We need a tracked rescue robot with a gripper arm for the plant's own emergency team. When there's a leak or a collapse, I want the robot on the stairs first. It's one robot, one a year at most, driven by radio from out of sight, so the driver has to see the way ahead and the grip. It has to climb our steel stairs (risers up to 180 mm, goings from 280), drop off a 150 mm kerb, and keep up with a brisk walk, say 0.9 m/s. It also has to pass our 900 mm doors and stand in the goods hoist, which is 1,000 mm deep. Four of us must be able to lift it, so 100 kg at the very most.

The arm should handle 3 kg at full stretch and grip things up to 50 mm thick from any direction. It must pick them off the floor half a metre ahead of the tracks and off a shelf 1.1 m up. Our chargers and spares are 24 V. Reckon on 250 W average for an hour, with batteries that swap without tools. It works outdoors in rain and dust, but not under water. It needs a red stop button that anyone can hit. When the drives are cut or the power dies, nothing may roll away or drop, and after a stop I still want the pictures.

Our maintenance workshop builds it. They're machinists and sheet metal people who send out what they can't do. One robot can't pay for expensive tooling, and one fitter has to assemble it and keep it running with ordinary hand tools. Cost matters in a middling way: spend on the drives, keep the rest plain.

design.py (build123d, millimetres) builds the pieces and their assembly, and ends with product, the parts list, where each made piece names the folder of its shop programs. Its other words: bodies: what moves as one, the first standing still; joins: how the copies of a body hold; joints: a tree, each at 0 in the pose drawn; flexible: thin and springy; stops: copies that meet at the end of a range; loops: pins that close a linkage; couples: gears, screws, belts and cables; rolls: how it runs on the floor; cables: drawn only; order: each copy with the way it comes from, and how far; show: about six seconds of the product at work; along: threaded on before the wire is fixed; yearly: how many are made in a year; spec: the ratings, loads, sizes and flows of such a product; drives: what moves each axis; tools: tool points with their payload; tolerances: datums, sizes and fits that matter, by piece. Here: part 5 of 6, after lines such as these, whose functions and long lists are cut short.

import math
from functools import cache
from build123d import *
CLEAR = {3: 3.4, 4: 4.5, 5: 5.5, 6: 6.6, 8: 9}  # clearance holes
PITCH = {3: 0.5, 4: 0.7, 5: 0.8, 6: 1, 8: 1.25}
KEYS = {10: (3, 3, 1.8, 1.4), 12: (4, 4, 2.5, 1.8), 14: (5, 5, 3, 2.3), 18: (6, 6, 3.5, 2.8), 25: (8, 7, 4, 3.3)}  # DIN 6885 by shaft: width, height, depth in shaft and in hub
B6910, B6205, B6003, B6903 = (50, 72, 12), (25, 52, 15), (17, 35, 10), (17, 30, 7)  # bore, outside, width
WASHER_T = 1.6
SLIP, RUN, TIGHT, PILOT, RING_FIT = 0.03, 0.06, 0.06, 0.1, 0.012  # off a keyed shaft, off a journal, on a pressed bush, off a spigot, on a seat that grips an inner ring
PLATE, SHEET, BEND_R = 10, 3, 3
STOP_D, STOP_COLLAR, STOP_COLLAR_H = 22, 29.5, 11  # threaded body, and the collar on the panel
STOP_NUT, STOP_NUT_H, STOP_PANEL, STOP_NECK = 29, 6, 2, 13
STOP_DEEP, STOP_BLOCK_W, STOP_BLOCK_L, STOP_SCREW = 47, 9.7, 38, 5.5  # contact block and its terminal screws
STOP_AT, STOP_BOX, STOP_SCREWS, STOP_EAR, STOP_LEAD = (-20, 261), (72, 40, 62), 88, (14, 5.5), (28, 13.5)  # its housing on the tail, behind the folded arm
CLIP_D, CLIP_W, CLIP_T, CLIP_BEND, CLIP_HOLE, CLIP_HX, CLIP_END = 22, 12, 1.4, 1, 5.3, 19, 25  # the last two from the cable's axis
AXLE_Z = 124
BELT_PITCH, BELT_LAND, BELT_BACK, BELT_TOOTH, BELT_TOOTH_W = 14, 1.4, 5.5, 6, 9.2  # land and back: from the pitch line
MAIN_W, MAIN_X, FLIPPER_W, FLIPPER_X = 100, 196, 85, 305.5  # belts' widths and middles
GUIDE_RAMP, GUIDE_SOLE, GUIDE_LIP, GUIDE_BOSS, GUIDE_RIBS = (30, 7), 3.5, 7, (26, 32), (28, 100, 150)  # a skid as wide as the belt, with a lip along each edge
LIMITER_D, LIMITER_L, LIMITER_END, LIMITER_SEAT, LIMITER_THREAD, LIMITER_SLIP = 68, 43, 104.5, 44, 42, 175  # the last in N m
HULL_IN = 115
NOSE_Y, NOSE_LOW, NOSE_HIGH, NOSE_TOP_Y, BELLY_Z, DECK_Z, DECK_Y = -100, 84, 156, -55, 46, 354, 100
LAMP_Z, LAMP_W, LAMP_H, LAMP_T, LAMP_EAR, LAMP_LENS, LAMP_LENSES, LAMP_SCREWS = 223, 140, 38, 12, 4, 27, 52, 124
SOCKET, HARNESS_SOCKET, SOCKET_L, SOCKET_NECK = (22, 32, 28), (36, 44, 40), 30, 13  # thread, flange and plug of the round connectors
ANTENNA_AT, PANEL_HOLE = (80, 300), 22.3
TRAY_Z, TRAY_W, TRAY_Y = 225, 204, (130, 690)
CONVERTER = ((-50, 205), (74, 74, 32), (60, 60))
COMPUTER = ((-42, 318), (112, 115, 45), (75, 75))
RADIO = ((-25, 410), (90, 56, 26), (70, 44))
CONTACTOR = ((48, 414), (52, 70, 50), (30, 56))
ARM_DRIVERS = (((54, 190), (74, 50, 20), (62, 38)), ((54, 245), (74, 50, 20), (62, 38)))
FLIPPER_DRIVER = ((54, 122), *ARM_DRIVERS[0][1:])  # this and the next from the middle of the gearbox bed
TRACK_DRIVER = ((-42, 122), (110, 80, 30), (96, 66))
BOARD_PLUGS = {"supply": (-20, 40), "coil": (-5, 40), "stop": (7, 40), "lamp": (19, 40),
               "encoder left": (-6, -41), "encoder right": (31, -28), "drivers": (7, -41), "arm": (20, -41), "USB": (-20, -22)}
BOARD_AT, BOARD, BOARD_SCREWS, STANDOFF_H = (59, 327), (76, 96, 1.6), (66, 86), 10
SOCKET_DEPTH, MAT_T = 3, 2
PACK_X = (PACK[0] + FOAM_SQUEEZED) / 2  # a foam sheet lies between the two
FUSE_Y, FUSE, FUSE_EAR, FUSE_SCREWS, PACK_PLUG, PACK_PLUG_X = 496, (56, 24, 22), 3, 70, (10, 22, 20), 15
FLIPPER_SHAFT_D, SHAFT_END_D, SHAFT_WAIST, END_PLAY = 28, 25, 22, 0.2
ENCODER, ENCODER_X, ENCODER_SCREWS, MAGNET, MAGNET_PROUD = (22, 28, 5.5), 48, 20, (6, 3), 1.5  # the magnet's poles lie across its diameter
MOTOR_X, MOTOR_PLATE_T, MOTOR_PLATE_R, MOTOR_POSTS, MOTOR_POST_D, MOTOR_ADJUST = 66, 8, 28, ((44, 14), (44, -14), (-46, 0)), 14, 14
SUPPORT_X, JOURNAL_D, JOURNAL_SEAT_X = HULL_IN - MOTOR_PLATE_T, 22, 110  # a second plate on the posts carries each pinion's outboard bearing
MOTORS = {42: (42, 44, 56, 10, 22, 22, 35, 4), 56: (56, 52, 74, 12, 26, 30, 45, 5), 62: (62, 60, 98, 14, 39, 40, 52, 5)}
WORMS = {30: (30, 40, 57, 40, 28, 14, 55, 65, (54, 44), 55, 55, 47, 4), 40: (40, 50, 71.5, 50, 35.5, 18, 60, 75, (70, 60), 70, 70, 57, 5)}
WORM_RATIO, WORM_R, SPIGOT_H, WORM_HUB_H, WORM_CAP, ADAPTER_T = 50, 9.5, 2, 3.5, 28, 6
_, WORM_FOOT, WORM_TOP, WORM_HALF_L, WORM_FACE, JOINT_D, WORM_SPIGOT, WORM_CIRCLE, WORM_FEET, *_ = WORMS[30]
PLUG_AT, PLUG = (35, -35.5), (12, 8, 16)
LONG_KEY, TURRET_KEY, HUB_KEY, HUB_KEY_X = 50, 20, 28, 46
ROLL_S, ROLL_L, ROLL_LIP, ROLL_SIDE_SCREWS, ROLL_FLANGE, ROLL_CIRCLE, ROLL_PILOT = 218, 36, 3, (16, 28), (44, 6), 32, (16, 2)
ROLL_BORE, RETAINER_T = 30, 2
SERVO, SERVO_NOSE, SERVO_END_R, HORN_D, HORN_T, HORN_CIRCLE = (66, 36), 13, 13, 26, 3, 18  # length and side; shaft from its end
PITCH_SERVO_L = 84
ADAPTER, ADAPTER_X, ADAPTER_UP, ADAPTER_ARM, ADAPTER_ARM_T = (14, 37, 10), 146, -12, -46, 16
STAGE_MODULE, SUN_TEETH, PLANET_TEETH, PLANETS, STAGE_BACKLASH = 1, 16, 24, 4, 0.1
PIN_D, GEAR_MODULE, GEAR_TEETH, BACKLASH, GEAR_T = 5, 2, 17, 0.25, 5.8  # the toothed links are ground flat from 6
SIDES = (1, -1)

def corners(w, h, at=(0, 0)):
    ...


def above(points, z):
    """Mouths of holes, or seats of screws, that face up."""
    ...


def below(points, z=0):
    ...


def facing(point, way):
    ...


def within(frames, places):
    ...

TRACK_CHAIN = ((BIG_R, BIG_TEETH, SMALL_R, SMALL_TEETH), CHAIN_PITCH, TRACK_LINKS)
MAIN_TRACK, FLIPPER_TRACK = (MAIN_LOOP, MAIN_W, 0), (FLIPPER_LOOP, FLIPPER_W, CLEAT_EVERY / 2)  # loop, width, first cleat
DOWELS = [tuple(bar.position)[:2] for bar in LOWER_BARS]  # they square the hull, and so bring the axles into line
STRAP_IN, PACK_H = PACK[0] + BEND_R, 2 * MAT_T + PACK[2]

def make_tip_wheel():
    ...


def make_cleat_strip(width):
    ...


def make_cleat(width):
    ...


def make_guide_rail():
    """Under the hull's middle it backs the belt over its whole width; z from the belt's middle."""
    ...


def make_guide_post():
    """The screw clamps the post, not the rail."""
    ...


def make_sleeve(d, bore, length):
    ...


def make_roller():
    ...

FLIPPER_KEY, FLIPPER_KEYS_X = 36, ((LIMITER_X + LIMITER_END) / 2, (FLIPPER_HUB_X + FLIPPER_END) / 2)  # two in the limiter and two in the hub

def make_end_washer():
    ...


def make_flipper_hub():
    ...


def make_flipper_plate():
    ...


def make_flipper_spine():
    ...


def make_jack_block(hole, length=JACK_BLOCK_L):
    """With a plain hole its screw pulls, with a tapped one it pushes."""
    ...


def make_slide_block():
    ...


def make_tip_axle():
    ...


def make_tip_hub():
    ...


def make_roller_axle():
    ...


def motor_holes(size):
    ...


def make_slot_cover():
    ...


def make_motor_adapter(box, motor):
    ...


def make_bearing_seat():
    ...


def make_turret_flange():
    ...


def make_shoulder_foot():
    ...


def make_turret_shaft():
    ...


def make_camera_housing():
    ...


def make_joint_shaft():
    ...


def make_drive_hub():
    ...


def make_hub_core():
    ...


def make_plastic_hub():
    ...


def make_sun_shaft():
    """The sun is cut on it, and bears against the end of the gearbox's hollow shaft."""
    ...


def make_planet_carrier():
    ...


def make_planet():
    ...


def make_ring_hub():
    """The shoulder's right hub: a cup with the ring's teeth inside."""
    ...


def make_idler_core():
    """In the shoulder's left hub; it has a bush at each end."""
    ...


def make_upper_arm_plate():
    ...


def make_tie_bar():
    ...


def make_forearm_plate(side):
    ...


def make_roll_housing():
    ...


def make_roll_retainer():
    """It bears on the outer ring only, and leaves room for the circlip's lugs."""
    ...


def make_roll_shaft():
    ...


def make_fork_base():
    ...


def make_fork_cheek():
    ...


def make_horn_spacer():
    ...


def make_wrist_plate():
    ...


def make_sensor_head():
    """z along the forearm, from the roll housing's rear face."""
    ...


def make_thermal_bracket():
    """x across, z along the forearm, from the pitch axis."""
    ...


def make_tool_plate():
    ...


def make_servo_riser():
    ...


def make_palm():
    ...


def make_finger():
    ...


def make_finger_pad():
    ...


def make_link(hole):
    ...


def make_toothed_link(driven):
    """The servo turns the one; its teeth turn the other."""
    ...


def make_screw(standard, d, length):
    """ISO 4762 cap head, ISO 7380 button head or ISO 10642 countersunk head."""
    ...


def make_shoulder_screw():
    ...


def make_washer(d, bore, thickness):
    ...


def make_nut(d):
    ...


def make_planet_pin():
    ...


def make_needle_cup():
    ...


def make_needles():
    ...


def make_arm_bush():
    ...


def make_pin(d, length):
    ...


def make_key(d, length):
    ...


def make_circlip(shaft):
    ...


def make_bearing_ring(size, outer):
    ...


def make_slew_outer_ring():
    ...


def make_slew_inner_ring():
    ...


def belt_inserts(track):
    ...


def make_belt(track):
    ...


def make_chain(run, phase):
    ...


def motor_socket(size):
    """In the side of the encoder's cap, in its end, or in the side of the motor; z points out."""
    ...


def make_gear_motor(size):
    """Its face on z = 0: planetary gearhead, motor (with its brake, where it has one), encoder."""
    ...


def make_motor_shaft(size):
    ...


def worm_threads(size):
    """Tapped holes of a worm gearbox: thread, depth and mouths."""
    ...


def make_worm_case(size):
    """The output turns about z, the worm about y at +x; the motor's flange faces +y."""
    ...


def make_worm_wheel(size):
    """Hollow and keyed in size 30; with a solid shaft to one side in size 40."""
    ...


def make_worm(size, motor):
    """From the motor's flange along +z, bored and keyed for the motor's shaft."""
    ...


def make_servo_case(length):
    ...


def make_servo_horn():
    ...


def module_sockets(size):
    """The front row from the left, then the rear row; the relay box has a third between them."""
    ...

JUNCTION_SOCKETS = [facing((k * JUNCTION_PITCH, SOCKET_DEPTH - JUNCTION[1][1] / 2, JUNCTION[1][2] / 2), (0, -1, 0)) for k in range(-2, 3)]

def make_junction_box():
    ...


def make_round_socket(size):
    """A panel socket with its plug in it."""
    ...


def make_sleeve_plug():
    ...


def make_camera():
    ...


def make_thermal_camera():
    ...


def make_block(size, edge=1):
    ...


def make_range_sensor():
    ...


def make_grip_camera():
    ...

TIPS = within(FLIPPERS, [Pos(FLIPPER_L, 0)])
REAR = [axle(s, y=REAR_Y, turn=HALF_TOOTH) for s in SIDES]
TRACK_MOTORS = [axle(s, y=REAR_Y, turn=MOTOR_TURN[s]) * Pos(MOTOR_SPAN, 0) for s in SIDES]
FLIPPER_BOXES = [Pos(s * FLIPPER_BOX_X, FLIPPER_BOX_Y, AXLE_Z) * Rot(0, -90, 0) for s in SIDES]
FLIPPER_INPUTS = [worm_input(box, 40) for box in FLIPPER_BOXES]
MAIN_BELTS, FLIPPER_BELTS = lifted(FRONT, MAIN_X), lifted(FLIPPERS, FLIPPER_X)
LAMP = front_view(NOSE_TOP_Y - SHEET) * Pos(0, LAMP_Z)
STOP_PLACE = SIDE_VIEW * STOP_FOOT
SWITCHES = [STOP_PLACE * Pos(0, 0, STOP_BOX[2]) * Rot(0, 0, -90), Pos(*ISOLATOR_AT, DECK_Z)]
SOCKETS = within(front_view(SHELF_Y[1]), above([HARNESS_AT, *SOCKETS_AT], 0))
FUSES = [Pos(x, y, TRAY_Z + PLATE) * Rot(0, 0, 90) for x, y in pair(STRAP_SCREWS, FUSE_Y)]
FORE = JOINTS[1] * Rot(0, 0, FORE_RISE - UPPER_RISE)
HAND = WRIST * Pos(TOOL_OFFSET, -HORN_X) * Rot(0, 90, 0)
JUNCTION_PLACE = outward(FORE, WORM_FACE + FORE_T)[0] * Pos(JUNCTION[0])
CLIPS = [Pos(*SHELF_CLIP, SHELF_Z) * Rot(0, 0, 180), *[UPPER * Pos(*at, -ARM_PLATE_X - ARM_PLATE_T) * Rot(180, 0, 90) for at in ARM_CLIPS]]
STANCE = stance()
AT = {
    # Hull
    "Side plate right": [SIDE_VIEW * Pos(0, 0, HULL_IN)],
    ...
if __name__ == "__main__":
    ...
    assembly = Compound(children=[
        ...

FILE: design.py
        *[STANCE * at * make_sleeve(MOTOR_POST_D, CLEAR[6], SUPPORT_X - MOTOR_X - MOTOR_PLATE_T) for at in AT["Motor post"]],  # Motor post
        *[STANCE * at * make_slot_cover() for at in AT["Slot cover"]],  # Slot cover
        *[STANCE * at * make_screw(4762, 6, 60) for at in AT["Motor post screw"]],  # Motor post screw
        *[STANCE * at * make_chain(TRACK_CHAIN, 0) for at in AT["Track chain"]],  # Track chain
        *[STANCE * at * make_guide_post() for at in AT["Guide post"]],  # Guide post
        *[STANCE * at * make_guide_rail() for at in AT["Guide rail"]],  # Guide rail
        *[STANCE * at * make_washer(21, 8.4, 4) for at in AT["Guide washer"]],  # Guide washer
        *[STANCE * at * make_screw(4762, 8, 100) for at in AT["Guide screw"]],  # Guide screw
        *[STANCE * at * make_belt(MAIN_TRACK) for at in AT["Main belt"]],  # Main belt
        *[STANCE * at * make_cleat(MAIN_W) for at in AT["Main cleat"]],  # Main cleat
        *[STANCE * at * make_cleat_strip(MAIN_W) for at in AT["Main cleat strip"]],  # Main cleat strip
        *[STANCE * at * make_screw(7380, 4, 8) for at in AT["Main cleat screw, thread lock"]],  # Main cleat screw, thread lock
        *[STANCE * at * make_key(SHAFT_END_D, FLIPPER_KEY) for at in AT["Flipper hub key"]],  # Flipper hub key
        *[STANCE * at * make_flipper_hub() for at in AT["Flipper hub"]],  # Flipper hub
        *[STANCE * at * make_end_washer() for at in AT["Flipper end washer"]],  # Flipper end washer
        *[STANCE * at * make_screw(7380, 8, 20) for at in AT["Flipper end screw, thread lock"]],  # Flipper end screw, thread lock
        *[STANCE * at * make_flipper_plate() for at in AT["Flipper plate"]],  # Flipper plate
        *[STANCE * at * make_screw(4762, 6, 20) for at in AT["Flipper plate screw"]],  # Flipper plate screw
        *[STANCE * at * make_flipper_spine() for at in AT["Flipper spine"]],  # Flipper spine
        *[STANCE * at * make_screw(7380, 6, 12) for at in AT["Spine screw, thread lock"]],  # Spine screw, thread lock
        *[STANCE * at * make_roller_axle() for at in AT["Roller axle"]],  # Roller axle
        *[STANCE * at * make_roller() for at in AT["Roller"]],  # Roller
        *[STANCE * at * make_washer(18, 6.4, WASHER_T) for at in AT["Roller washer"]],  # Roller washer
        *[STANCE * at * make_screw(7380, 6, 12) for at in AT["Roller screw, thread lock"]],  # Roller screw, thread lock
        *[STANCE * at * make_screw(7380, 6, 20) for at in AT["Roller axle screw, thread lock"]],  # Roller axle screw, thread lock
        *[STANCE * at * make_tip_axle() for at in AT["Tip axle"]],  # Tip axle
        *[STANCE * at * make_bearing_ring(B6003, False) for at in AT["Tip bearing inner"]],  # Tip bearing inner
        *[STANCE * at * make_bearing_ring(B6003, True) for at in AT["Tip bearing outer"]],  # Tip bearing outer
        *[STANCE * at * make_tip_hub() for at in AT["Tip hub"]],  # Tip hub
        *[STANCE * at * make_tip_wheel() for at in AT["Tip wheel"]],  # Tip wheel
        *[STANCE * at * make_screw(7380, 5, 16) for at in AT["Tip wheel screw, thread lock"]],  # Tip wheel screw, thread lock
        *[STANCE * at * make_washer(22, 6.6, 2) for at in AT["Tip washer"]],  # Tip washer
        *[STANCE * at * make_screw(4762, 6, 12) for at in AT["Tip screw, thread lock"]],  # Tip screw, thread lock
        *[STANCE * at * make_slide_block() for at in AT["Slide block"]],  # Slide block
        *[STANCE * at * make_screw(7380, 8, 30) for at in AT["Tip axle screw"]],  # Tip axle screw
        *[STANCE * at * make_jack_block(CLEAR[6]) for at in AT["Tip jack block"]],  # Tip jack block
        *[STANCE * at * make_screw(7380, 5, 25) for at in AT["Tip block screw"]],  # Tip block screw
        *[STANCE * at * make_screw(7380, 6, 30) for at in AT["Tip jack screw, thread lock"]],  # Tip jack screw, thread lock
        *[STANCE * at * make_belt(FLIPPER_TRACK) for at in AT["Flipper belt"]],  # Flipper belt
        *[STANCE * at * make_cleat(FLIPPER_W) for at in AT["Flipper cleat"]],  # Flipper cleat
        *[STANCE * at * make_cleat_strip(FLIPPER_W) for at in AT["Flipper cleat strip"]],  # Flipper cleat strip
        *[STANCE * at * make_screw(7380, 4, 8) for at in AT["Flipper cleat screw, thread lock"]],  # Flipper cleat screw, thread lock
        *[STANCE * at * make_worm_case(30) for at in AT["Arm gearbox"]],  # Arm gearbox
        *[STANCE * at * make_pin(WORM_CAP, 4.5) for at in AT["Arm gearbox cap"]],  # Arm gearbox cap
        *[STANCE * at * make_worm_wheel(30) for at in AT["Arm worm wheel"]],  # Arm worm wheel
        *[STANCE * at * make_worm(30, 42) for at in AT["Arm worm"]],  # Arm worm
        *[STANCE * at * make_gear_motor(42) for at in AT["Arm motor"]],  # Arm motor
        *[STANCE * at * make_motor_shaft(42) for at in AT["Arm motor shaft"]],  # Arm motor shaft
        *[STANCE * at * make_gear_motor(42) for at in AT["Shoulder motor"]],  # Shoulder motor
        *[STANCE * at * make_motor_shaft(42) for at in AT["Shoulder motor shaft"]],  # Shoulder motor shaft
        *[STANCE * at * make_motor_adapter(30, 42) for at in AT["Arm motor adapter"]],  # Arm motor adapter
        *[STANCE * at * make_screw(10642, 4, 12) for at in AT["Arm motor screw"]],  # Arm motor screw
        *[STANCE * at * make_screw(4762, 4, 12) for at in AT["Arm adapter screw"]],  # Arm adapter screw
        *[STANCE * at * make_key(JOINT_D, LONG_KEY) for at in AT["Gearbox key"]],  # Gearbox key
        *[STANCE * at * make_screw(4762, 6, 20) for at in AT["Shelf screw"]],  # Shelf screw
        *[STANCE * at * make_turret_shaft() for at in AT["Turret shaft"]],  # Turret shaft
        *[STANCE * at * make_key(JOINT_D, TURRET_KEY) for at in AT["Turret key"]],  # Turret key
        *[STANCE * at * make_washer(20, 5.3, 1.5) for at in AT["Turret washer"]],  # Turret washer
        *[STANCE * at * make_screw(7380, 5, 12) for at in AT["Turret end screw, thread lock"]],  # Turret end screw, thread lock
        *[STANCE * at * make_bearing_seat() for at in AT["Bearing seat"]],  # Bearing seat
        *[STANCE * at * make_screw(7380, 6, 12) for at in AT["Seat screw"]],  # Seat screw
        *[STANCE * at * make_slew_outer_ring() for at in AT["Turret bearing outer"]],  # Turret bearing outer
        *[STANCE * at * make_slew_inner_ring() for at in AT["Turret bearing inner"]],  # Turret bearing inner
        *[STANCE * at * make_screw(4762, 4, 16) for at in AT["Outer ring screw"]],  # Outer ring screw
        *[STANCE * at * make_turret_flange() for at in AT["Turret flange"]],  # Turret flange
        *[STANCE * at * make_screw(10642, 4, 20) for at in AT["Inner ring screw"]],  # Inner ring screw
        *[STANCE * at * make_shoulder_foot() for at in AT["Shoulder foot"]],  # Shoulder foot
        *[STANCE * at * make_screw(10642, 6, 20) for at in AT["Foot gearbox screw"]],  # Foot gearbox screw
        *[STANCE * at * make_nut(6) for at in AT["Foot nut, thread lock"]],  # Foot nut, thread lock
        *[STANCE * at * make_screw(7380, 5, 12) for at in AT["Foot screw"]],  # Foot screw
        *[STANCE * at * make_block(PLUG) for at in AT["Shoulder plug"]],  # Shoulder plug
        *[STANCE * at * make_camera_housing() for at in AT["Camera housing"]],  # Camera housing
        *[STANCE * at * make_washer(12, 6.4, WASHER_T) for at in AT["Camera housing washer"]],  # Camera housing washer
        *[STANCE * at * make_screw(7380, 6, 20) for at in AT["Camera housing screw"]],  # Camera housing screw
        *[STANCE * at * make_nut(6) for at in AT["Camera housing nut, thread lock"]],  # Camera housing nut, thread lock
        *[STANCE * at * make_camera() for at in AT["Camera"]],  # Camera
        *[STANCE * at * make_pin(11, 3) for at in AT["Camera lens"]],  # Camera lens
        *[STANCE * at * make_pin(3.5, 1.5) for at in AT["Camera lamp"]],  # Camera lamp
        *[STANCE * at * make_sun_shaft() for at in AT["Sun shaft"]],  # Sun shaft
        *[STANCE * at * make_planet_carrier() for at in AT["Planet carrier"]],  # Planet carrier
        *[STANCE * at * make_screw(4762, 6, 16) for at in AT["Carrier screw, thread lock"]],  # Carrier screw, thread lock
        *[STANCE * at * make_planet_pin() for at in AT["Planet pin"]],  # Planet pin
        *[STANCE * at * make_planet() for at in AT["Planet"]],  # Planet
        *[STANCE * at * make_needle_cup() for at in AT["Planet bearing cup"]],  # Planet bearing cup
        *[STANCE * at * make_needles() for at in AT["Planet bearing needles"]],  # Planet bearing needles
        *[STANCE * at * make_ring_hub() for at in AT["Ring hub"]],  # Ring hub
        *[STANCE * at * make_screw(7380, 5, 10) for at in AT["Ring hub screw, thread lock"]],  # Ring hub screw, thread lock
        *[STANCE * at * make_idler_core() for at in AT["Idler core"]],  # Idler core
        *[STANCE * at * make_arm_bush() for at in AT["Shoulder bush"]],  # Shoulder bush
        *[STANCE * at * make_joint_shaft() for at in AT["Joint shaft"]],  # Joint shaft
        *[STANCE * at * make_key(JOINT_D, HUB_KEY) for at in AT["Hub key"]],  # Hub key
        *[STANCE * at * make_drive_hub() for at in AT["Drive hub"]],  # Drive hub
        *[STANCE * at * make_hub_core() for at in AT["Hub core"]],  # Hub core
        *[STANCE * at * make_plastic_hub() for at in AT["Plastic hub"]],  # Plastic hub
        *[STANCE * at * make_washer(20, 5.3, 1.5) for at in AT["Joint washer"]],  # Joint washer
        *[STANCE * at * make_screw(7380, 5, 12) for at in AT["Joint end screw, thread lock"]],  # Joint end screw, thread lock
        *[STANCE * at * make_upper_arm_plate() for at in AT["Upper arm plate"]],  # Upper arm plate
        *[STANCE * at * make_tie_bar() for at in AT["Tie bar"]],  # Tie bar
        *[STANCE * at * make_screw(7380, 5, 16) for at in AT["Arm plate screw"]],  # Arm plate screw
        *[STANCE * at * make_forearm_plate(1) for at in AT["Forearm plate with ear"]],  # Forearm plate with ear
        *[STANCE * at * make_forearm_plate(-1) for at in AT["Forearm plate"]],  # Forearm plate
        *[STANCE * at * make_screw(7380, 6, 12) for at in AT["Forearm root screw, thread lock"]],  # Forearm root screw, thread lock
        *[STANCE * at * make_junction_box() for at in AT["Junction box"]],  # Junction box
        *[STANCE * at * make_screw(7380, 4, 8) for at in AT["Junction screw"]],  # Junction screw
        *[STANCE * at * make_round_socket(SOCKET) for at in AT["Sleeve socket"]],  # Sleeve socket
        *[STANCE * at * make_screw(7380, 4, 12) for at in AT["Roll housing screw"]],  # Roll housing screw
        *[STANCE * at * make_roll_housing() for at in AT["Roll housing"]],  # Roll housing
        *[STANCE * at * make_bearing_ring(B6003, False) for at in AT["Roll bearing inner"]],  # Roll bearing inner
        *[STANCE * at * make_bearing_ring(B6003, True) for at in AT["Roll bearing outer"]],  # Roll bearing outer
        *[STANCE * at * make_sleeve(B6003[1] - PILOT, ROLL_BORE, ROLL_L - ROLL_LIP - 2 * B6003[2]) for at in AT["Bearing spacer"]],  # Bearing spacer
        *[STANCE * at * make_roll_shaft() for at in AT["Roll shaft"]],  # Roll shaft
        *[STANCE * at * make_circlip(B6003[0]) for at in AT["Roll circlip"]],  # Roll circlip
        *[STANCE * at * make_roll_retainer() for at in AT["Roll retainer"]],  # Roll retainer
        *[STANCE * at * make_screw(4762, 4, 16) for at in AT["Roll adapter screw"]],  # Roll adapter screw
        *[STANCE * at * make_gear_motor(42) for at in AT["Roll motor"]],  # Roll motor
        *[STANCE * at * make_motor_shaft(42) for at in AT["Roll motor shaft"]],  # Roll motor shaft
        *[STANCE * at * make_sensor_head() for at in AT["Sensor head"]],  # Sensor head
        *[STANCE * at * make_screw(7380, 4, 12) for at in AT["Sensor head screw"]],  # Sensor head screw
        *[STANCE * at * make_fork_base() for at in AT["Fork base"]],  # Fork base
        *[STANCE * at * make_screw(4762, 4, 14) for at in AT["Fork base screw"]],  # Fork base screw
        *[STANCE * at * make_fork_cheek() for at in AT["Fork cheek"]],  # Fork cheek
        *[STANCE * at * make_screw(7380, 4, 12) for at in AT["Cheek screw"]],  # Cheek screw
        *[STANCE * at * make_horn_spacer() for at in AT["Horn spacer"]],  # Horn spacer
        *[STANCE * at * make_horn_spacer() for at in AT["Idler spacer"]],  # Idler spacer
        *[STANCE * at * make_screw(4762, 3, 25) for at in AT["Pitch horn screw, thread lock"]],  # Pitch horn screw, thread lock
        *[STANCE * at * make_servo_case(PITCH_SERVO_L) for at in AT["Pitch servo"]],  # Pitch servo
        *[STANCE * at * make_servo_horn() for at in AT["Pitch servo horn"]],  # Pitch servo horn
        *[STANCE * at * make_servo_case(SERVO[0]) for at in AT["Servo"]],  # Servo
        *[STANCE * at * make_servo_horn() for at in AT["Servo horn"]],  # Servo horn
        *[STANCE * at * make_wrist_plate() for at in AT["Wrist plate"]],  # Wrist plate
        *[STANCE * at * make_screw(7380, 3, 6) for at in AT["Wrist screw, thread lock"]],  # Wrist screw, thread lock
        *[STANCE * at * make_thermal_bracket() for at in AT["Thermal camera bracket"]],  # Thermal camera bracket
        *[STANCE * at * make_screw(7380, 4, 12) for at in AT["Thermal bracket screw"]],  # Thermal bracket screw
        *[STANCE * at * make_thermal_camera() for at in AT["Thermal camera"]],  # Thermal camera
        *[STANCE * at * make_block((25.8, 25.8, 2)) for at in AT["Thermal window"]],  # Thermal window
        *[STANCE * at * make_screw(7380, 3, 12) for at in AT["Thermal camera screw"]],  # Thermal camera screw
        *[STANCE * at * make_block(ADAPTER, 2) for at in AT["Camera plug"]],  # Camera plug
        *[STANCE * at * make_tool_plate() for at in AT["Tool plate"]],  # Tool plate
        *[STANCE * at * make_screw(4762, 3, 16) for at in AT["Tool horn screw, thread lock"]],  # Tool horn screw, thread lock
        *[STANCE * at * make_servo_riser() for at in AT["Servo riser"]],  # Servo riser
        *[STANCE * at * make_screw(7380, 3, 25) for at in AT["Riser screw"]],  # Riser screw
        *[STANCE * at * make_palm() for at in AT["Palm"]],  # Palm
        *[STANCE * at * make_screw(7380, 4, 20) for at in AT["Palm screw"]],  # Palm screw
        *[STANCE * at * make_range_sensor() for at in AT["Range sensor"]],  # Range sensor
        *[STANCE * at * make_grip_camera() for at in AT["Grip camera"]],  # Grip camera
        *[STANCE * at * make_sleeve_plug() for at in AT["Sleeve plug"]],  # Sleeve plug
        *[STANCE * at * make_screw(7380, 3, 6) for at in AT["Sleeve plug screw, thread lock"]],  # Sleeve plug screw, thread lock
        *[STANCE * at * make_toothed_link(True) for at in AT["Drive link"]],  # Drive link
        *[STANCE * at * make_screw(10642, 3, 10) for at in AT["Drive link screw, thread lock"]],  # Drive link screw, thread lock
        *[STANCE * at * make_toothed_link(False) for at in AT["Toothed link"]],  # Toothed link
        *[STANCE * at * make_link(4) for at in AT["Rear link"]],  # Rear link
        *[STANCE * at * make_link(PIN_D + RUN - 0.01) for at in AT["Front link"]],  # Front link
        *[STANCE * at * make_shoulder_screw() for at in AT["Link pin, thread lock"]],  # Link pin, thread lock
        *[STANCE * at * make_finger() for at in AT["Finger"]],  # Finger
        *[STANCE * at * make_finger_pad() for at in AT["Finger pad"]],  # Finger pad
    ])


# ---- The product
AL, AL_HARD, AL_SHEET, POM = "aluminium 6061-T6", "aluminium 7075-T6", "aluminium 5052-H32", "acetal (POM)"
BLACK, BLACKENED, CREAM, TREAD, STEEL = "#2c2f36 anodised", "blackened steel", "#e6e0bd plastic", "#33363d rubber", "stainless steel"
WORM_30, WORM_40 = (f"self-locking worm gearbox size {size}, {WORM_RATIO}:1, with bearings and lip seals" for size in WORMS)
MOTOR_42 = "planetary gear motor 42 mm, 24 V 30 W, 150 rpm, 1.9 N m, with spring brake 0.1 N m at 23:1, battery-free multi-turn absolute encoder and suppression"
MOTOR_SHOULDER = "planetary gear motor 42 mm, 24 V 30 W, 320 rpm, 0.9 N m, with spring brake 0.1 N m at 11:1, battery-free multi-turn absolute encoder and suppression"
MOTOR_ROLL = "planetary gear motor 42 mm, 24 V 30 W, 10 rpm, 15 N m, with spring brake 0.1 N m at 350:1, battery-free multi-turn absolute encoder and suppression"
MOTOR_56 = "planetary gear motor 56 mm, 24 V 90 W, 300 rpm, 2.8 N m, with spring brake 0.3 N m at 12:1, encoder and suppression"
MOTOR_62 = "brushless planetary gear motor 62 mm, 24 V 400 W, 190 rpm, 19 N m, with spring brake 2 N m at 18:1 and encoder"
SERVO_UNIT, PITCH_UNIT = (f"bus servo actuator 24 V, {rated} N m rated, {2 * rated} N m peak, with spring brake and absolute encoder" for rated in (5, 8))
DUAL_DRIVER = "dual DC motor driver 24 V, 2 x 15 A, with a current limit to set for each motor, quadrature and SSI encoder inputs and brake outputs"
FUSE_UNIT, REST_UNIT = "fuse holder with 80 A fuse, 32 V, and two-pole XT90 socket and plug", "rubber buffer 30 x 30 with M8 x 20 stud"
FRONT_BEARING, TURRET_BEARING = "ball bearing 6910-2RS, 50 x 72 x 12", "bolted crossed roller bearing 35 x 95 x 15, static 22.3 kN"
REAR_BEARING, TIP_BEARING = "ball bearing 6205-2RS, 25 x 52 x 15", "ball bearing 6003-2RS, 17 x 35 x 10"
PLANET_BEARING = "drawn cup needle roller bearing HK0810, 8 x 12 x 10"
LAMP_UNIT, CAMERA_UNIT, THERMAL_UNIT = "twin LED lamp 24 V 6 W", "round camera 5 V 1 W with LED ring", "thermal camera 5 V 1 W"
STOP_UNIT, ISOLATOR_UNIT = "emergency stop button 22 mm, 40 mm head, twist release, 1 NC", "battery isolator switch 22 mm, 150 A"
LIMITER_UNIT = f"friction torque limiter {LIMITER_D} mm, bore 25 with two keyways, 30 to 200 N m, set to slip at {LIMITER_SLIP} N m"
SOCKET_UNIT, SEALANT = "keyed circular plug and panel socket M22, 19 contacts of 5 A", "polyurethane seam sealant, from a cartridge"
NECK = [{"male": True, "d": STOP_D, "pitch": 1.5, "from": [0, 0, -STOP_NECK], "to": [0, 0, -0.5]}]


def made(folder, material, finish=None):
    return {"folder": folder, "material": material, **({"finish": finish} if finish else {})}


def bought(name, grams, finish, threads=()):
    return {"bought": name, "grams": grams, "finish": finish, **({"threads": threads} if threads else {})}


def tapped(mouths, d, depth):
    return [{"male": False, "d": d, "pitch": PITCH[d], "from": tuple(m.position), "to": tuple((m * Pos(0, 0, -depth)).position)} for m in mouths]


def panel_thread(start):
    return [{"male": False, "d": STOP_D, "pitch": 1.5, "from": [0, 0, start], "to": [0, 0, start + STOP_NUT_H]}]


def fine_thread(male, d, start, end, place=Location()):
    return [{"male": male, "d": d, "pitch": 1.5, "from": tuple((place * Pos(0, 0, start)).position), "to": tuple((place * Pos(0, 0, end)).position)}]


def screw(standard, d, length, finish=STEEL):
    return {"bought": f"ISO{standard} M{d}x{length}", "finish": finish}


def key(d, length):
    return {"bought": f"parallel key DIN 6885 A {KEYS[d][0]} x {KEYS[d][1]} x {length}", "material": "steel C45", "finish": "steel"}


def unit(name, grams, finish, module):
    return bought(name, grams, finish, tapped(below(corners(*module[2])), 4, 6))


def worm_holes(size):
    return [thread for d, depth, mouths in worm_threads(size) for thread in tapped(mouths, d, depth)]


def motor_threads(size):
    return tapped(above(motor_holes(size), 0), MOTORS[size][7], PLATE)


def chain(links):
    return {**bought(f"roller chain 08B-1, simplex, {links} pitches", round(8.8 * links), "grey steel"), "material": "steel"}


def belt(track, grams):
    name = f"timing belt HTD 14M, 14 mm pitch, {track[1]} wide, endless, {track[0][2] * BELT_PITCH} long, rubber back, M4 inserts"
    return {**bought(name, grams, "#2a2c31 rubber", tapped(belt_inserts(track), 4, 9)), "material": "rubber", "flexible": True}


def fit(size, d, *heights):
    return [{"at": [0, d / 2, z], "size": size, "ra": 0.8} for z in heights]


def fits(*seats, faces=()):
    """The tolerances of a piece's seats and bores, and of the faces (diameter, height) that set its end float."""
    return {"general": "ISO 2768-mK", "features": [feature for seat in seats for feature in seat] + [{"at": [0, across / 2, z], "place": 0.1} for across, z in faces]}


def every(*names):
    return [f"{name}-{k + 1}" for name in names for k in range(len(AT[name]))]


def share(k, of, *names):
    """Of each piece, the k-th of so many equal runs of its copies."""
    return [copy for name in names for n in [len(AT[name]) // of] for copy in every(name)[k * n:(k + 1) * n]]


def place_of(copy):
    name, number = copy.rsplit("-", 1)
    return AT[name][int(number) - 1]


def stood(point):
    return tuple((STANCE * Pos(point)).position)


def leaning(way):
    return tuple(Vector(stood(way)) - STANCE.position)


def put(copies, way=(0, 0, 1), travel=60):
    return {"put": copies, "from": leaning(way), "travel": travel}


def along(copies, sign=1, travel=60):
    """Copies that come along their own z; those that come the same way go in together."""
    ways = {}
    for copy in copies:
        ways.setdefault(tuple(round(sign * v, 9) for v in place_of(copy).z_axis.direction), []).append(copy)
    return [put(same, way, travel) for way, same in ways.items()]


def screwed(*copies):
    return [step for some in copies for step in along(some, 1, 100 if "Guide" in some[0] else 60)]


def keyed(copies):
    return [put([copy], place_of(copy).x_axis.direction, 10) for copy in copies]


def slid(nuts):
    """Into their pockets behind a gearbox's feet."""
    return [put([nut], place_of(nut).y_axis.direction, 20) for nut in nuts]


def first(*copies):
    return [{"put": list(copies)}]


def aside(name, steps, way, travel):
    """Built on the bench, then put in as one."""
    return [{"group": name, "steps": steps}, put([f"@{name}"], way, travel)]


def hinge(name, on, moves, place, **more):
    return {"name": name, "type": "hinge", "on": on, "moves": moves, "at": stood(place.position), "axis": leaning(place.z_axis.direction), **more}


def worm_couple(name, wheel, worm, shaft=None):
    return {"follows": f"{name} worm", "drive": shaft or name, "ratio": WORM_RATIO, "between": [worm, wheel], "unit": True}


SIDE_NAMES = ("right", "left")
LIMITER_PARTS = ("Limiter hub", "Limiter lining", "Limiter pressure ring", "Limiter disc spring", "Limiter nut")
X, Y, Z = Vector(1, 0, 0), Vector(0, 1, 0), Vector(0, 0, 1)
FORE_WAY, FORE_UP = FORE.x_axis.direction, FORE.y_axis.direction


def side_bodies(k):
    side, mine = SIDE_NAMES[k], lambda *names: share(k, 2, *names)
    return {
        f"rear wheel {side}": mine("Rear shaft", "Rear bearing inner", "Shaft sleeve", "Rear sprocket key", "Rear sprocket", "Rear hub key", "Rear hub", "Rear end washer", "Rear end screw, thread lock",
                                   "Rear wheel", "Rear flange ring", "Rear ring screw", "Rear wheel washer", "Rear wheel screw, thread lock"),
        f"track motor {side}": mine("Track motor shaft", "Track pinion", "Pinion journal", "Track pinion screw, thread lock", "Pinion bearing inner"),
        f"front wheel {side}": mine("Front hub", "Front bearing outer", "Tie rod, thread lock", "Front wheel", "Wheel spacer", "Flipper wheel", "Flange ring", "Ring screw", "Rod washer", "Rod nut"),
        f"flipper {side}": mine("Flipper shaft", "Flipper sprocket key", "Flipper sprocket", *LIMITER_PARTS, "Magnet cap", "Encoder magnet", "Cap screw, thread lock", "Flipper hub key", "Flipper hub", "Flipper end washer",
                                "Flipper end screw, thread lock", "Flipper plate", "Flipper plate screw", "Flipper spine", "Spine screw, thread lock",
                                "Roller axle", "Roller washer", "Roller screw, thread lock", "Roller axle screw, thread lock", "Tip axle", "Tip bearing inner",
                                "Tip washer", "Tip screw, thread lock", "Slide block", "Tip axle screw", "Tip jack block", "Tip block screw", "Tip jack screw, thread lock",
                                "Flipper belt", "Flipper cleat", "Flipper cleat strip", "Flipper cleat screw, thread lock"),
        f"flipper pinion {side}": mine("Flipper worm wheel", "Flipper pinion", "Pinion washer", "Pinion screw, thread lock"),
        f"flipper pinion {side} worm": mine("Flipper worm", "Flipper motor shaft"),
        f"tip wheel {side}": mine("Tip hub", "Tip bearing outer", "Tip wheel", "Tip wheel screw, thread lock"),
        **{f"roller {side} {n + 1}": [roller] for n, roller in enumerate(mine("Roller"))}}


def side_joints(k):
    side, across = SIDE_NAMES[k], lambda place: facing(place.position, X)
    own = lambda name, on, place: hinge(name, on, name, place)
    return [hinge(f"track {side}", "hull", f"rear wheel {side}", across(REAR[k] * Pos(0, 0, MAIN_X))), own(f"track motor {side}", "hull", across(TRACK_MOTORS[k] * Pos(0, 0, MOTOR_X))),
            own(f"front wheel {side}", "hull", across(MAIN_BELTS[k])), own(f"flipper {side}", "hull", across(FLIPPER_BELTS[k])),
            own(f"flipper pinion {side}", "hull", across(FLIPPER_BOXES[k])), own(f"flipper pinion {side} worm", "hull", FLIPPER_INPUTS[k]),
            own(f"tip wheel {side}", f"flipper {side}", across(TIPS[k] * Pos(0, 0, FLIPPER_X))),
            *[own(f"roller {side} {n + 1}", f"flipper {side}", across(place_of(roller))) for n, roller in enumerate(share(k, 2, "Roller"))]]


def side_couples(k):
    side, n = SIDE_NAMES[k], k + 1
    linked = lambda follows, drive, a, b, by: {"follows": f"{follows} {side}", "drive": f"{drive} {side}", "between": [f"{a}-{n}", f"{b}-{n}"], "belt": f"{by}-{n}"}
    return [linked("track motor", "track", "Track pinion", "Rear sprocket", "Track chain"), linked("front wheel", "track", "Front wheel", "Rear wheel", "Main belt"),
            linked("tip wheel", "front wheel", "Tip wheel", "Flipper wheel", "Flipper belt"), linked("flipper pinion", "flipper", "Flipper pinion", "Flipper sprocket", "Flipper chain"),
            worm_couple(f"flipper pinion {side}", f"Flipper worm wheel-{n}", f"Flipper worm-{n}")]


def arm_motor(k):
    """The motor of turret, shoulder or elbow, and its shaft."""
    return every("Shoulder motor", "Shoulder motor shaft") if k == 1 else share(k // 2, 2, "Arm motor", "Arm motor shaft")


def worm_unit(k):
    """The fixed parts of one of the arm's worm drives."""
    return share(k, 3, "Arm gearbox", "Arm gearbox cap", "Arm adapter screw") + arm_motor(k)[:1] + share(k, 4, "Arm motor adapter", "Arm motor screw")


def link_parts(k, rear):
    return [rear, *share(k, 4, "Front link", "Link pin, thread lock")]


def bearings(name, n):
    return [f"{name} bearing inner-{n}", f"{name} bearing outer-{n}"]


def motor_steps(name, motor, adapter, motor_screws, adapter_screws):
    out = -place_of(adapter[0]).z_axis.direction
    return aside(name, first(*motor) + along(adapter) + screwed(motor_screws), out, 30) + screwed(adapter_screws)


def arm_drive_steps(k):
    return first(*share(k, 3, "Arm gearbox", "Arm gearbox cap", "Arm worm wheel", "Arm worm")) + motor_steps(
        f"arm motor {k + 1}", arm_motor(k), share(k, 4, "Arm motor adapter"), share(k, 4, "Arm motor screw"), share(k, 3, "Arm adapter screw"))


def side_plate_steps(k):
    side, out, mine = SIDE_NAMES[k], X * SIDES[k], lambda *names: share(k, 2, *names)
    hub, outer_lining, inner_lining, *rest = mine(*LIMITER_PARTS)
    limiter = first(hub) + [put([copy], -out, 40) for copy in (outer_lining, *mine("Flipper sprocket"), inner_lining, *rest)]  # its nut is set against a torque wrench on the bench
    return (first(f"Side plate {side}-1") + aside(f"stub axle {side}", first(*mine("Stub axle")) + along(mine("Bush")), -out, 230) + screwed(mine("Stub screw"))
            + aside(f"track drive {side}", first(*mine("Track motor", "Track motor shaft")) + along(mine("Track motor plate")) + screwed(mine("Track motor screw"))
                    + along(mine("Track pinion")) + aside(f"pinion journal {side}", first(*mine("Pinion journal")) + [put(bearings("Pinion", k + 1), out)], out, 20)
                    + screwed(mine("Track pinion screw, thread lock")) + along(mine("Motor post")) + along(mine("Pinion support")), -out, 40)
            + along(mine("Slot cover")) + screwed(mine("Motor post screw"))
            + aside(f"rear bearings {side}", first(*mine("Rear housing")) + [put(bearings("Rear", 2 * k + 1), -out), put(mine("Rear shaft"), out, 160), put(bearings("Rear", 2 * k + 2), out)], out, 60)
            + along(mine("Housing washer")) + screwed(mine("Housing screw")) + along(mine("Rear jack block")) + screwed(mine("Rear block screw"), mine("Rear jack screw, thread lock"))
            + [put(mine("Shaft sleeve"), -out)] + keyed(mine("Rear sprocket key")) + [put(mine("Rear sprocket"), -out, 30)] + keyed(mine("Rear hub key")) + along(mine("Rear hub"))
            + along(mine("Rear end washer")) + screwed(mine("Rear end screw, thread lock")) + [{"put": mine("Track chain"), "in_place": "wound"}]
            + along(mine("Flipper shaft"), 1, 260) + keyed(mine("Flipper sprocket key")) + aside(f"limiter {side}", limiter, -out, 50) + [put(mine("Magnet cap"), -out), put(mine("Encoder magnet"), -out)]
            + screwed(mine("Cap screw, thread lock")))


def flipper_drive_steps(k):
    mine = lambda *names: share(k, 2, *names)
    return aside(f"flipper drive {SIDE_NAMES[k]}", first(*mine("Flipper gearbox", "Flipper gearbox cap", "Flipper worm wheel", "Flipper worm"))
                 + motor_steps(f"flipper motor {k + 1}", mine("Flipper motor", "Flipper motor shaft"), mine("Flipper motor adapter"), mine("Flipper motor screw"), mine("Flipper adapter screw"))
                 + along(mine("Flipper pinion"), -1) + along(mine("Pinion washer")) + screwed(mine("Pinion screw, thread lock")) + slid(mine("Gearbox nut, thread lock")), Z, 300)


def belt_steps(k, name):
    """The slack belt is laid round its loose wheels on the bench, and slides on with them."""
    return [{"put": share(k, 2, f"{name} belt"), "in_place": "wound"}]


def cleat_steps(k, name):
    """Each cleat comes from the mould with its strip in it."""
    return [step for cleat, strip in zip(share(k, 2, f"{name} cleat"), share(k, 2, f"{name} cleat strip"))
            for step in aside(f"moulded {cleat}", first(strip) + along([cleat], 1, 15), place_of(cleat).z_axis.direction, 15)] + along(share(k, 2, f"{name} cleat screw, thread lock"), 1, 15)

def main_track_steps(k):
    side, out, mine = SIDE_NAMES[k], X * SIDES[k], lambda *names: share(k, 2, *names)
    return (aside(f"front hub {side}", first(*mine("Front hub")) + [put(bearings("Front", 2 * k + 1), -out), put(bearings("Front", 2 * k + 2), out)], out, 240) + along(mine("Axle circlip"))
            + along(mine("Tie rod, thread lock")) + along(mine("Rear wheel"), 1, 120) + along(mine("Rear wheel washer")) + screwed(mine("Rear wheel screw, thread lock"))
            + aside(f"main belt {side}", first(*mine("Front wheel")) + belt_steps(k, "Main"), out, 240) + along(mine("Rear flange ring")) + screwed(mine("Rear ring screw"))
            + [{"group": f"guide {side}", "steps": first(*mine("Guide rail")) + [put(mine("Guide post"), -out)]}, {"put": [f"@guide {side}"], "path": [leaning(Z * (GUIDE_LIP + 1)), leaning(out * 160)]}]
            + along(mine("Guide washer")) + screwed(mine("Guide screw")) + cleat_steps(k, "Main") + along(mine("Wheel spacer"), 1, 120))


def flipper_steps(k):
    side, out, mine = SIDE_NAMES[k], X * SIDES[k], lambda *names: share(k, 2, *names)
    tip = first(*mine("Tip hub")) + [put(bearings("Tip", 2 * k + 1), -out), put(bearings("Tip", 2 * k + 2), out), put(mine("Tip wheel"), -out, 120)] + screwed(mine("Tip wheel screw, thread lock"))
    wheels = first(*mine("Flipper wheel")) + [put(mine("Flange ring"), -out)] + screwed(mine("Ring screw")) + aside(f"tip wheel {side}", tip, out, 120) + belt_steps(k, "Flipper")
    frame = (first(*mine("Flipper plate")) + [put(mine("Flipper spine"), -out)] + screwed(mine("Spine screw, thread lock"))
             + [put(mine(name), -out) for name in ("Roller axle", "Roller", "Roller washer")] + screwed(mine("Roller screw, thread lock"), mine("Roller axle screw, thread lock"))
             + [put(mine("Tip axle"), -out)] + along(mine("Slide block")) + screwed(mine("Tip axle screw")) + along(mine("Tip jack block")) + screwed(mine("Tip block screw"), mine("Tip jack screw, thread lock")))
    return (aside(f"flipper belt {side}", wheels, out, 130) + along(mine("Rod washer")) + along(mine("Rod nut"))
            + keyed(mine("Flipper hub key")) + along(mine("Flipper hub")) + along(mine("Flipper end washer")) + screwed(mine("Flipper end screw, thread lock"))
            + aside(f"flipper frame {side}", frame, out, 130) + screwed(mine("Flipper plate screw")) + along(mine("Tip washer")) + screwed(mine("Tip screw, thread lock")) + cleat_steps(k, "Flipper"))


def frame_screws(bars, sides=(0, 1)):
    """Of the cross bars in a range; the top bar's and the shelf's come after the last."""
    return [copy for k in sides for copy in share(k, 2, "Frame screw")[2 * bars.start:2 * bars.stop]]


def bar_steps(bars, travel):
    return [step for k in bars for step in [put([BARS[k]], Z, travel)] + screwed(frame_screws(range(k, k + 1)))]


def floor_bar_steps(k):
    """It stands on its dowel in the right side plate, and is screwed fast."""
    return aside(f"floor bar {k + 1}", first(BARS[k]) + along(every("Frame dowel")[k::len(DOWELS)]), -X, 20) + screwed(frame_screws(range(k, k + 1), [0]))


def planet_steps(k):
    mine = lambda *names: share(k, PLANETS, *names)
    return aside(f"planet {k + 1}", first(*mine("Planet")) + along(mine("Planet bearing cup", "Planet bearing needles"), 1, 15), X, 20)


BARS, RIGHT_PLATE_SCREWS, LEFT_PLATE_SCREWS = every("Cross bar"), every("Arm plate screw")[:8], every("Arm plate screw")[8:]
# A chain is closed by its connecting link
HULL_STEPS = (
    [{"group": "right side", "steps": side_plate_steps(0)}, {"put": ["@right side"]}] + [step for k in range(len(DOWELS)) for step in floor_bar_steps(k)]
    + aside("gearbox bed", first("Gearbox bed-1") + along(every("Bed dowel")) + along(every("Flipper motor driver", "Track motor driver", "Push block")) + screwed(every("Bed unit screw, thread lock", "Push block screw")), -X, 20)
    + screwed(share(0, 2, "Bed screw, thread lock")) + aside("left side", side_plate_steps(1), -X, 300) + screwed(frame_screws(range(len(DOWELS)), [1]), share(1, 2, "Bed screw, thread lock"))
    + flipper_drive_steps(0) + flipper_drive_steps(1) + along(every("Gearbox washer")) + screwed(every("Gearbox screw"))
    + [{"put": [c], "in_place": "wound"} for c in every("Flipper chain")] + screwed(every("Push screw, thread lock"))
    + aside("encoders", first(BARS[4]) + [put(every("Encoder bracket"), Y)] + screwed(every("Bracket screw, thread lock")) + along(every("Flipper encoder")) + screwed(every("Encoder screw")), -Y, 130)
    + screwed(frame_screws(range(4, 5))) + bar_steps(range(5, 8), 150)
    + aside("tray", first("Tray-1") + along(every("Strap nut", "Fuse nut", "Converter", "Computer", "Radio", "Contactor", "Arm motor driver", "Board standoff", "Battery frame"))
            + screwed(every("Tray unit screw, thread lock", "Standoff screw")) + along(every("Control board", "Fuse holder")) + screwed(every("Board screw", "Fuse screw")), Z, 150) + screwed(every("Tray screw, thread lock"))
    + aside("turret drive", arm_drive_steps(0) + [put(["Turret shelf-1"], -Z)] + screwed(every("Shelf screw")) + aside("front guard", first("Front guard-1") + along(every("Guard nut"), 1, 10) + [put(["Grommet-1"], Y, 10)], -Z, 60) + screwed(every("Guard screw"))
            + aside("turret shaft", first("Turret shaft-1") + keyed(["Gearbox key-1", "Turret key-1"]), Z, 80) + along(every("Turret washer")) + screwed(every("Turret end screw, thread lock"))
            + along(every("Bearing seat")) + screwed(every("Seat screw")) + [put(every("Turret bearing outer", "Turret bearing inner"))] + screwed(every("Outer ring screw"))
            + along(every("Turret flange")) + screwed(every("Inner ring screw"))
            + aside("bulkhead", first("Bulkhead-1") + [put(["Motor grommet-1"], Y, 10)] + along(["Harness socket-1", *every("Bulkhead socket")]) + along(every("Socket nut", "Harness socket nut"), -1), Y, 100)
            + [put(["Top bar-1"], Z)] + screwed(every("Bulkhead screw, thread lock"))
            + along(["Harness clip-1"]) + screwed(["Clip screw, thread lock-1"]), Z, 130)
    + screwed(frame_screws(range(10, 13))) + bar_steps(range(8, 10), 60)
    + aside("nose", first("Nose-1") + [put(["Lamp plate-1"], -Y + Z), put(every("Lamp", "Lamp lens clear", "Lamp lens yellow"), -Y + Z)] + along(every("Lamp washer")) + screwed(every("Lamp screw"), every("Lamp nut")), -Y, 240)
    + screwed(every("Lamp plate screw")) + [put(["Tail wall-1"], Y, 80)] + screwed(every("Tail wall screw, thread lock")) + [{"put": [seal], "in_place": "poured"} for seal in every("Nose seal", "Tail seal")]
    + [put(every("Slope rail"), Z)] + screwed(every("Rail screw"))
    + [put(["Floor-1"], -Z, 20)] + screwed(every("Nose screw, thread lock", "Floor screw, thread lock", "Tail screw, thread lock", "Floor edge screw, thread lock")))
STOP_UP = STOP_PLACE.z_axis.direction
STOP_STEPS = first("Stop housing-1") + along(every("Emergency stop body", "Emergency stop head")) + along(every("Emergency stop nut"), -1) + along(every("Emergency stop contacts"), -1)
DECK_STEPS = (
    aside("deck", first("Deck-1") + along(every("Hatch standoff"), -1) + aside("stop button", STOP_STEPS, STOP_UP, 20) + screwed(every("Stop housing screw"), every("Stop housing nut"))
          + [put(["Isolator body-1"], -Z), put(["Isolator nut-1"]), put(["Isolator key-1"]), put(every("Arm rest", "Arm rest stud")), put(["Antenna-1"]),
             put(every("Arm rest nut, thread lock", "Antenna nut, thread lock"), -Z)], Z, 60)
    + screwed(every("Deck screw, thread lock", "Deck edge screw, thread lock")) + along(every("Hatch gasket")))
# The packs go in last, through the hatch, with the isolator off
BATTERY_STEPS = ([put([copy], Z, 130) for copy in ("Battery mat-1", "Battery pack-1", "Pack spacer-1", "Battery pack-2")]
                 + aside("strap", first("Battery strap-1") + along(every("Strap pad"), -1), Z, 130) + screwed(every("Strap screw")) + along(every("Battery plug"))
                 + along(every("Battery hatch")) + screwed(every("Hatch screw")))
STAGE_STEPS = (
    aside("planet carrier", first("Planet carrier-1") + along(every("Planet pin"), 1, 20), X, 20) + screwed(every("Carrier screw, thread lock"))
    + aside("sun shaft", first("Sun shaft-1") + keyed(["Gearbox key-2"]), X, 120) + [step for k in range(PLANETS) for step in planet_steps(k)]
    + aside("ring hub", first("Ring hub-1") + along(["Shoulder bush-1"], 1, 20), X, 40)
    + aside("idler hub", first("Idler core-1") + along(every("Shoulder bush")[1:], 1, 20) + along(["Plastic hub-1"], -1), -X, 40))
ELBOW_STEPS = (
    aside("joint shaft", first("Joint shaft-1") + keyed(["Gearbox key-3", *every("Hub key")]), X, 120) + along(every("Drive hub"))
    + aside("plastic hub", first("Hub core-1") + along(["Plastic hub-2"], -1), -X, 40))
SHOULDER_STEPS = (
    aside("shoulder", arm_drive_steps(1) + slid(every("Foot nut, thread lock", "Camera housing nut, thread lock")) + [put(["Shoulder foot-1"], -Z)] + screwed(every("Foot gearbox screw")) + along(every("Shoulder plug"))
          + along(every("Camera housing")) + along(every("Camera housing washer")) + screwed(every("Camera housing screw")) + along(share(0, 3, "Camera", "Camera lens", "Camera lamp")), Z, 20) + screwed(every("Foot screw")) + STAGE_STEPS)
ROLL_STEPS = (
    first("Roll housing-1") + [put(bearings("Roll", 2), -FORE_WAY), put(["Bearing spacer-1"], -FORE_WAY), put(bearings("Roll", 1), -FORE_WAY), put(["Roll shaft-1"], FORE_WAY), put(["Roll circlip-1"], -FORE_WAY),
                               put(["Roll retainer-1"], -FORE_WAY)]
    + motor_steps("roll motor", every("Roll motor", "Roll motor shaft"), share(3, 4, "Arm motor adapter"), share(3, 4, "Arm motor screw"), every("Roll adapter screw"))
    + [put(["Sensor head-1"], FORE_UP)] + screwed(every("Sensor head screw")) + [step for k in (1, 2) for step in along(share(k, 3, "Camera", "Camera lens", "Camera lamp"))]
    + along(every("Fork base")) + screwed(every("Fork base screw")))
FOREARM_STEPS = (
    arm_drive_steps(2) + aside("junction box", first("Forearm plate with ear-1") + along(every("Junction box")) + screwed(every("Junction screw"))
                               + along(["Harness socket-2", "Sleeve socket-1"], 1, 20), X, 20) + screwed(share(0, 2, "Forearm root screw, thread lock"))
    + along(every("Forearm plate")) + screwed(share(1, 2, "Forearm root screw, thread lock")) + aside("roll drive", ROLL_STEPS, FORE_WAY, 180) + screwed(every("Roll housing screw")) + ELBOW_STEPS)
HAND_STEPS = (
    first("Pitch servo-1", "Pitch servo horn-1") + along(every("Wrist plate")) + [put(["Servo-1", "Servo horn-1"], -Y)] + screwed(every("Wrist screw, thread lock"))
    + aside("tool plate", first("Tool plate-1") + [put(["Servo riser-1"], -Z), put(["Servo-2", "Servo horn-2"], -Z)] + screwed(every("Riser screw"))
            + along(every("Sleeve plug")) + screwed(every("Sleeve plug screw, thread lock")), -Z, 20) + screwed(every("Tool horn screw, thread lock"))
    + along(every("Drive link")) + screwed(every("Drive link screw, thread lock")) + along(["Toothed link-1"]) + along(every("Rear link")) + [put(["Palm-1"], -Y)] + screwed(every("Palm screw"))
    + along(every("Grip camera", "Range sensor"), 1, 30) + [put(every("Finger"), -Y)] + along(every("Finger pad"), 1, 10) + along(every("Front link")) + screwed(every("Link pin, thread lock")) + along(every("Horn spacer", "Idler spacer")))
ARM_STEPS = (
    [put(["Upper arm plate-1"], X)] + screwed(every("Ring hub screw, thread lock")) + [put(["Tie bar-1"], -X)] + screwed(RIGHT_PLATE_SCREWS[6:]) + aside("forearm", FOREARM_STEPS, -X, 140) + screwed(RIGHT_PLATE_SCREWS[:6])
    + [put(["Upper arm plate-2"], -X)] + screwed(LEFT_PLATE_SCREWS)
    + along(every("Joint washer")) + screwed(every("Joint end screw, thread lock")) + along(["Arm clip-1", "Harness clip-2"]) + screwed(every("Clip screw, thread lock")[1:])
    + along(every("Fork cheek")) + screwed(every("Cheek screw")) + aside("hand", HAND_STEPS, -Y, 140) + screwed(every("Pitch horn screw, thread lock"))
    + aside("thermal camera", first("Thermal camera bracket-1") + along(every("Thermal camera", "Thermal window")) + screwed(every("Thermal camera screw")) + along(every("Camera plug")), X, 30) + screwed(every("Thermal bracket screw"))
    + [{"put": every("Cable tie"), "in_place": "tied"}])

RED, DARK, GREY, BRAID = "red rubber", "#1d1e22 rubber", "grey rubber", "#2b3068 plastic"


def lead(d, finish, start, end, *via, over=0):
    """Inside the hull, square out of each terminal (as high as over), its corners rounded by four diameters."""
    def out(port, toward):
        way = port.z_axis.direction
        return port.position + way * max(4 * d, (Vector(toward) - port.position).dot(way), over - port.position.Z)
    ends = [out(start, via[0] if via else out(end, end.position)), out(end, via[-1] if via else out(start, start.position))]
    route = [start.position, ends[0], *[Vector(p) for p in via if all((Vector(p) - e).length > d for e in ends)], ends[1], end.position]
    legs = [b - a for a, b in zip(route, route[1:])]
    want = [0, *[4 * d * math.tan(math.radians(u.get_angle(v)) / 2) for u, v in zip(legs, legs[1:])], 0]
    room = [min(1, 0.98 * leg.length / (a + b + 0.01)) for leg, a, b in zip(legs, want, want[1:])]
    cut = [0, *[w * min(a, b) for w, a, b in zip(want[1:], room, room[1:])], 0]
    marks = [(p, leg.normalized()) for k, leg in enumerate(legs) for p in (route[k] + leg.normalized() * cut[k], route[k + 1] - leg.normalized() * cut[k + 1])]
    marks = marks[:1] + [mark for mark, after in zip(marks[1:], marks[2:]) if min((mark[0] - after[0]).length, (mark[0] - route[0]).length) > d / 2] + marks[-1:]
    return {"d": d, "finish": finish, "through": [["hull", stood(p), leaning(way)] for p, way in marks]}


def loom(d, finish, *stops):
    """A free cable: a body's name, then the points, terminals or clips that it carries."""
    marks, body = [], None
    for stop in stops:
        if isinstance(stop, str):
            body = stop
        else:
            marks.append((body, stop.position, stop.z_axis.direction) if isinstance(stop, Location) else (body, Vector(stop), None))
    through = []
    for k, (body, point, way) in enumerate(marks):
        if way is None:
            before, after = point - marks[k - 1][1], marks[k + 1][1] - point
            way = (before.normalized() * after.length + after.normalized() * before.length).normalized()
        through.append([body, stood(point), leaning(way if k < len(marks) - 1 else -way)])
    return {"d": d, "finish": finish, "through": through}


def ports(name, module, k=0):
    return within(AT[name][k], module_sockets(module[1]))


def bulkhead_pin(k, x=0, y=0, front=False):
    return SOCKETS[k] * (Pos(x, y, SOCKET_L) if front else Pos(x, y, -SOCKET_NECK) * Rot(180, 0, 0))


def motor_port(name, k, size):
    return AT[name][k] * motor_socket(size)


def servo_port(k, point, way):
    """On the pitch, tool roll or grip servo."""
    return (AT["Pitch servo"] + AT["Servo"])[k] * facing(point, way)


def on_hand(x, up, front):
    return (HAND * Pos(x, up, front)).position


def on_forearm(s, up, right):
    return (FORE * Pos(s, up, -right)).position


AT_CONVERTER, AT_COMPUTER, AT_RADIO, AT_CONTACTOR = ports("Converter", CONVERTER), ports("Computer", COMPUTER), ports("Radio", RADIO), ports("Contactor", CONTACTOR)
AT_TRACKS, AT_FLIPPERS, AT_JUNCTION = ports("Track motor driver", TRACK_DRIVER), ports("Flipper motor driver", FLIPPER_DRIVER), within(JUNCTION_PLACE, JUNCTION_SOCKETS)
AT_BASE_AXES, AT_FORE_AXES = (ports("Arm motor driver", driver, k) for k, driver in enumerate(ARM_DRIVERS))
AT_BOARD = {name: AT["Control board"][0] * Pos(*at, BOARD[2]) for name, at in BOARD_PLUGS.items()}
AT_ISOLATOR = [SWITCHES[1] * facing((x, y, -36), way) for x, y, way in ((4, 15, Y), (-4, 15, Y), (15, 0, X))]
AT_FUSES = [[holder * Pos(y, 0, FUSE[2]) for y in (-8, -21)] for holder in FUSES]  # plus and minus
AT_ENCODERS = [facing((s * (ENCODER_X + ENCODER[2] / 2), 0, AXLE_Z + ENCODER[1] / 2), Z) for s in SIDES]
IN_CLIPS = [clip * facing((0, 0, CLIP_D / 2 + CLIP_T), way) for clip, way in zip(CLIPS, (Y, -Y, -Y))]
PACK_TOP, GAP_X, UNDER_SHELF = TRAY_Z + PACK_H - MAT_T, (TRAY_W / 2 + HULL_IN) / 2, TRAY_Z + 7

# Rails
#   24 V battery: two 22.2 V 12 Ah packs, each on its own XT90 plug and 80 A fuse, with 10 mm2 single cores; they are unplugged, lifted out and charged on the bench.
#     The plus cores meet at the 150 A isolator, and 25 mm2 runs on to the relay box; the minus cores go to its bus. All peaks together are 118 A.
#   24 V drives: behind the 150 A contactor, whose coil runs through the stop button and a switch on the control board. Without it every brake closes.
#     Track driver, 70 A peak: fused 80 A, two 10 mm2 cores. Flipper driver, 18 A peak, and both arm drivers, 12 A peak: fused 30 A each, 2 x 4 mm2.
#     Servos, 14 A peak: fused 15 A, 2 x 1.5 mm2.
#   24 V logic: ahead of the contactor, fused 10 A; a two-core lead to the converter, and on to the control board (fused 2 A; coil, lamp).
#   12 V, 10 A: converter, to computer, radio and accessory plug, and by a pair in the harness to the junction box; so the arm's sensors stay on when the drives are cut.
#   5 V, 0.5 A: regulator on the control board, to its controller and the flipper encoders.
#   5 V, 3 A: converter in the forearm's junction box, to head cameras, thermal camera, grip camera and range sensor.
# Drives
#   Track motors, 35 A peak, with brakes and encoders: track driver, a 9 mm hybrid cable each.
#   Flipper motors, 9 A peak, with brakes and encoders: flipper driver, a 7 mm hybrid cable each.
#   Turret and shoulder motors, 3 A peak, with brakes and absolute encoders: first arm driver; a 6 mm cable, and the 12 mm one from the right bulkhead socket.
#   Elbow and roll motors, 3 A peak, with brakes and absolute encoders: second arm driver, by the harness and the junction box.
#     Those peaks size the leads. The drivers limit turret and elbow to 2.6 A, so that a stalled joint doesn't strip its worm wheel.
#     These four encoders count 4096 turns without power, so each joint's angle is known at switching on.
#   Servos, 6, 4 and 4 A peak, with their own brakes: their fuse and the board's RS-485 bus, by the harness, the wrist sleeve and two links.
# Signals
#   Drivers: the board's bus, from one to the next. Flipper encoders, stop button and lamp: a lead each to the board.
#   Driving camera: computer, by the left bulkhead socket. Head cameras, thermal camera, grip camera, range sensor: computer, by the junction box's hub and the harness.
# Contacts
#   Harness, 35 of 13 A at each end: two motors 4, their encoders 12, brakes 4, servo feed 4 (doubled), 12 V 2, RS-485 3, USB 4; 33 in all.
#   Wrist sleeve, 19 of 5 A: servo feed 6 (trebled), RS-485 3, grip camera 4, range sensor 4. Right bulkhead socket, the same: shoulder motor 4 (doubled), its encoder 6, its brake 2, accessory 4 (doubled).
CABLES = [
    *[lead(6, finish, Pos(s * PACK_X, FUSE_Y + PACK_PLUG_X + y, PACK_TOP), plug * Pos(0, -y, PACK_PLUG[2])) for s, plug in zip(SIDES, AT["Battery plug"]) for finish, y in ((RED, 5.5), (DARK, -5.5))],
    # The fixed leads run forward beside the packs, and cross the hull ahead of the hatch
    lead(6, RED, AT_FUSES[0][0], AT_ISOLATOR[0], (88, 488, 332), (88, 428, 332), (-88, 428, 332), (-88, 394, 318)), lead(6, RED, AT_FUSES[1][0], AT_ISOLATOR[1], (-88, 488, 316), (-97, 440, 316)),
    lead(10, RED, AT_ISOLATOR[2], AT_CONTACTOR[0], (-10, 355, 318), (30, 386, 318)),
    lead(6, DARK, AT_FUSES[0][1], AT_CONTACTOR[10], (88, 475, 298), (85, 444, 298)), lead(6, DARK, AT_FUSES[1][1], AT_CONTACTOR[4], (-88, 475, 298), (-86, 428, 298)),
    lead(6, RED, AT_CONTACTOR[8], AT_TRACKS[5], (-GAP_X, 380, 297), (-GAP_X, 380, 128)), lead(6, DARK, AT_CONTACTOR[9], AT_TRACKS[6], (-GAP_X, 388, 306), (-GAP_X, 388, 122)),
    lead(9, DARK, AT_CONTACTOR[11], AT_FLIPPERS[7], (GAP_X, 372, 308), (GAP_X, 372, 150)),
    lead(9, DARK, AT_CONTACTOR[3], AT_FORE_AXES[5], over=312), lead(9, DARK, AT_FORE_AXES[1], AT_BASE_AXES[2], over=312),
    lead(6, DARK, AT_CONTACTOR[1], bulkhead_pin(0, -6, 7), (42, 386, 332), (-20, 260, 332), (-74, 175, 280)),
    lead(4, DARK, AT_CONTACTOR[6], AT_BOARD["coil"], over=322),
    lead(3, RED, AT_BOARD["stop"], STOP_PLACE * facing((STOP_BLOCK_L / 2 - 5, 0, STOP_BOX[2] + 8 - STOP_DEEP), X), (104, 385, 285), (104, 664, 285), (8, 672, 294),
         *[(STOP_PLACE * Pos(*STOP_LEAD, z)).position for z in (-20, 8)], (STOP_PLACE * Pos(STOP_LEAD[0] + 2, 0, STOP_BOX[2] + 8 - STOP_DEEP)).position),
    lead(5, DARK, AT_CONTACTOR[2], AT_CONVERTER[5], (10, 325, 300), (-50, 262, 300)), lead(4, DARK, AT_CONVERTER[2], AT_BOARD["supply"], over=292),
    lead(4, DARK, AT_CONVERTER[6], AT_COMPUTER[2]), lead(4, DARK, AT_CONVERTER[7], AT_RADIO[2], over=282),
    lead(5, GREY, AT_COMPUTER[4], AT_RADIO[4]), lead(4, GREY, AT_COMPUTER[3], AT_BOARD["USB"]),
    lead(3, DARK, AT_RADIO[7], facing((*ANTENNA_AT, DECK_Z - 8), -Z), (60, 380, 325)),
    lead(3, GREY, AT_BOARD["drivers"], AT_FORE_AXES[6]), lead(3, GREY, AT_FORE_AXES[3], AT_BASE_AXES[6]),
    lead(3, GREY, AT_FORE_AXES[7], AT_FLIPPERS[3], (GAP_X, 274, 262), (GAP_X, 274, 115)), lead(3, GREY, AT_FLIPPERS[0], AT_TRACKS[3]),
    lead(3, GREY, AT_BOARD["encoder right"], AT_ENCODERS[0], (97, 255, 275), (97, 160, UNDER_SHELF), (97, 100, UNDER_SHELF)),
    lead(3, GREY, AT_BOARD["encoder left"], AT_ENCODERS[1], (-4, 248, 278), (-4, 215, UNDER_SHELF), (-4, 115, UNDER_SHELF)),
    lead(4, DARK, AT_BOARD["lamp"], facing(LAMP.position, Y), (4, 248, 290), (4, 210, UNDER_SHELF), (4, 110, UNDER_SHELF), (0, 70, LAMP_Z)),
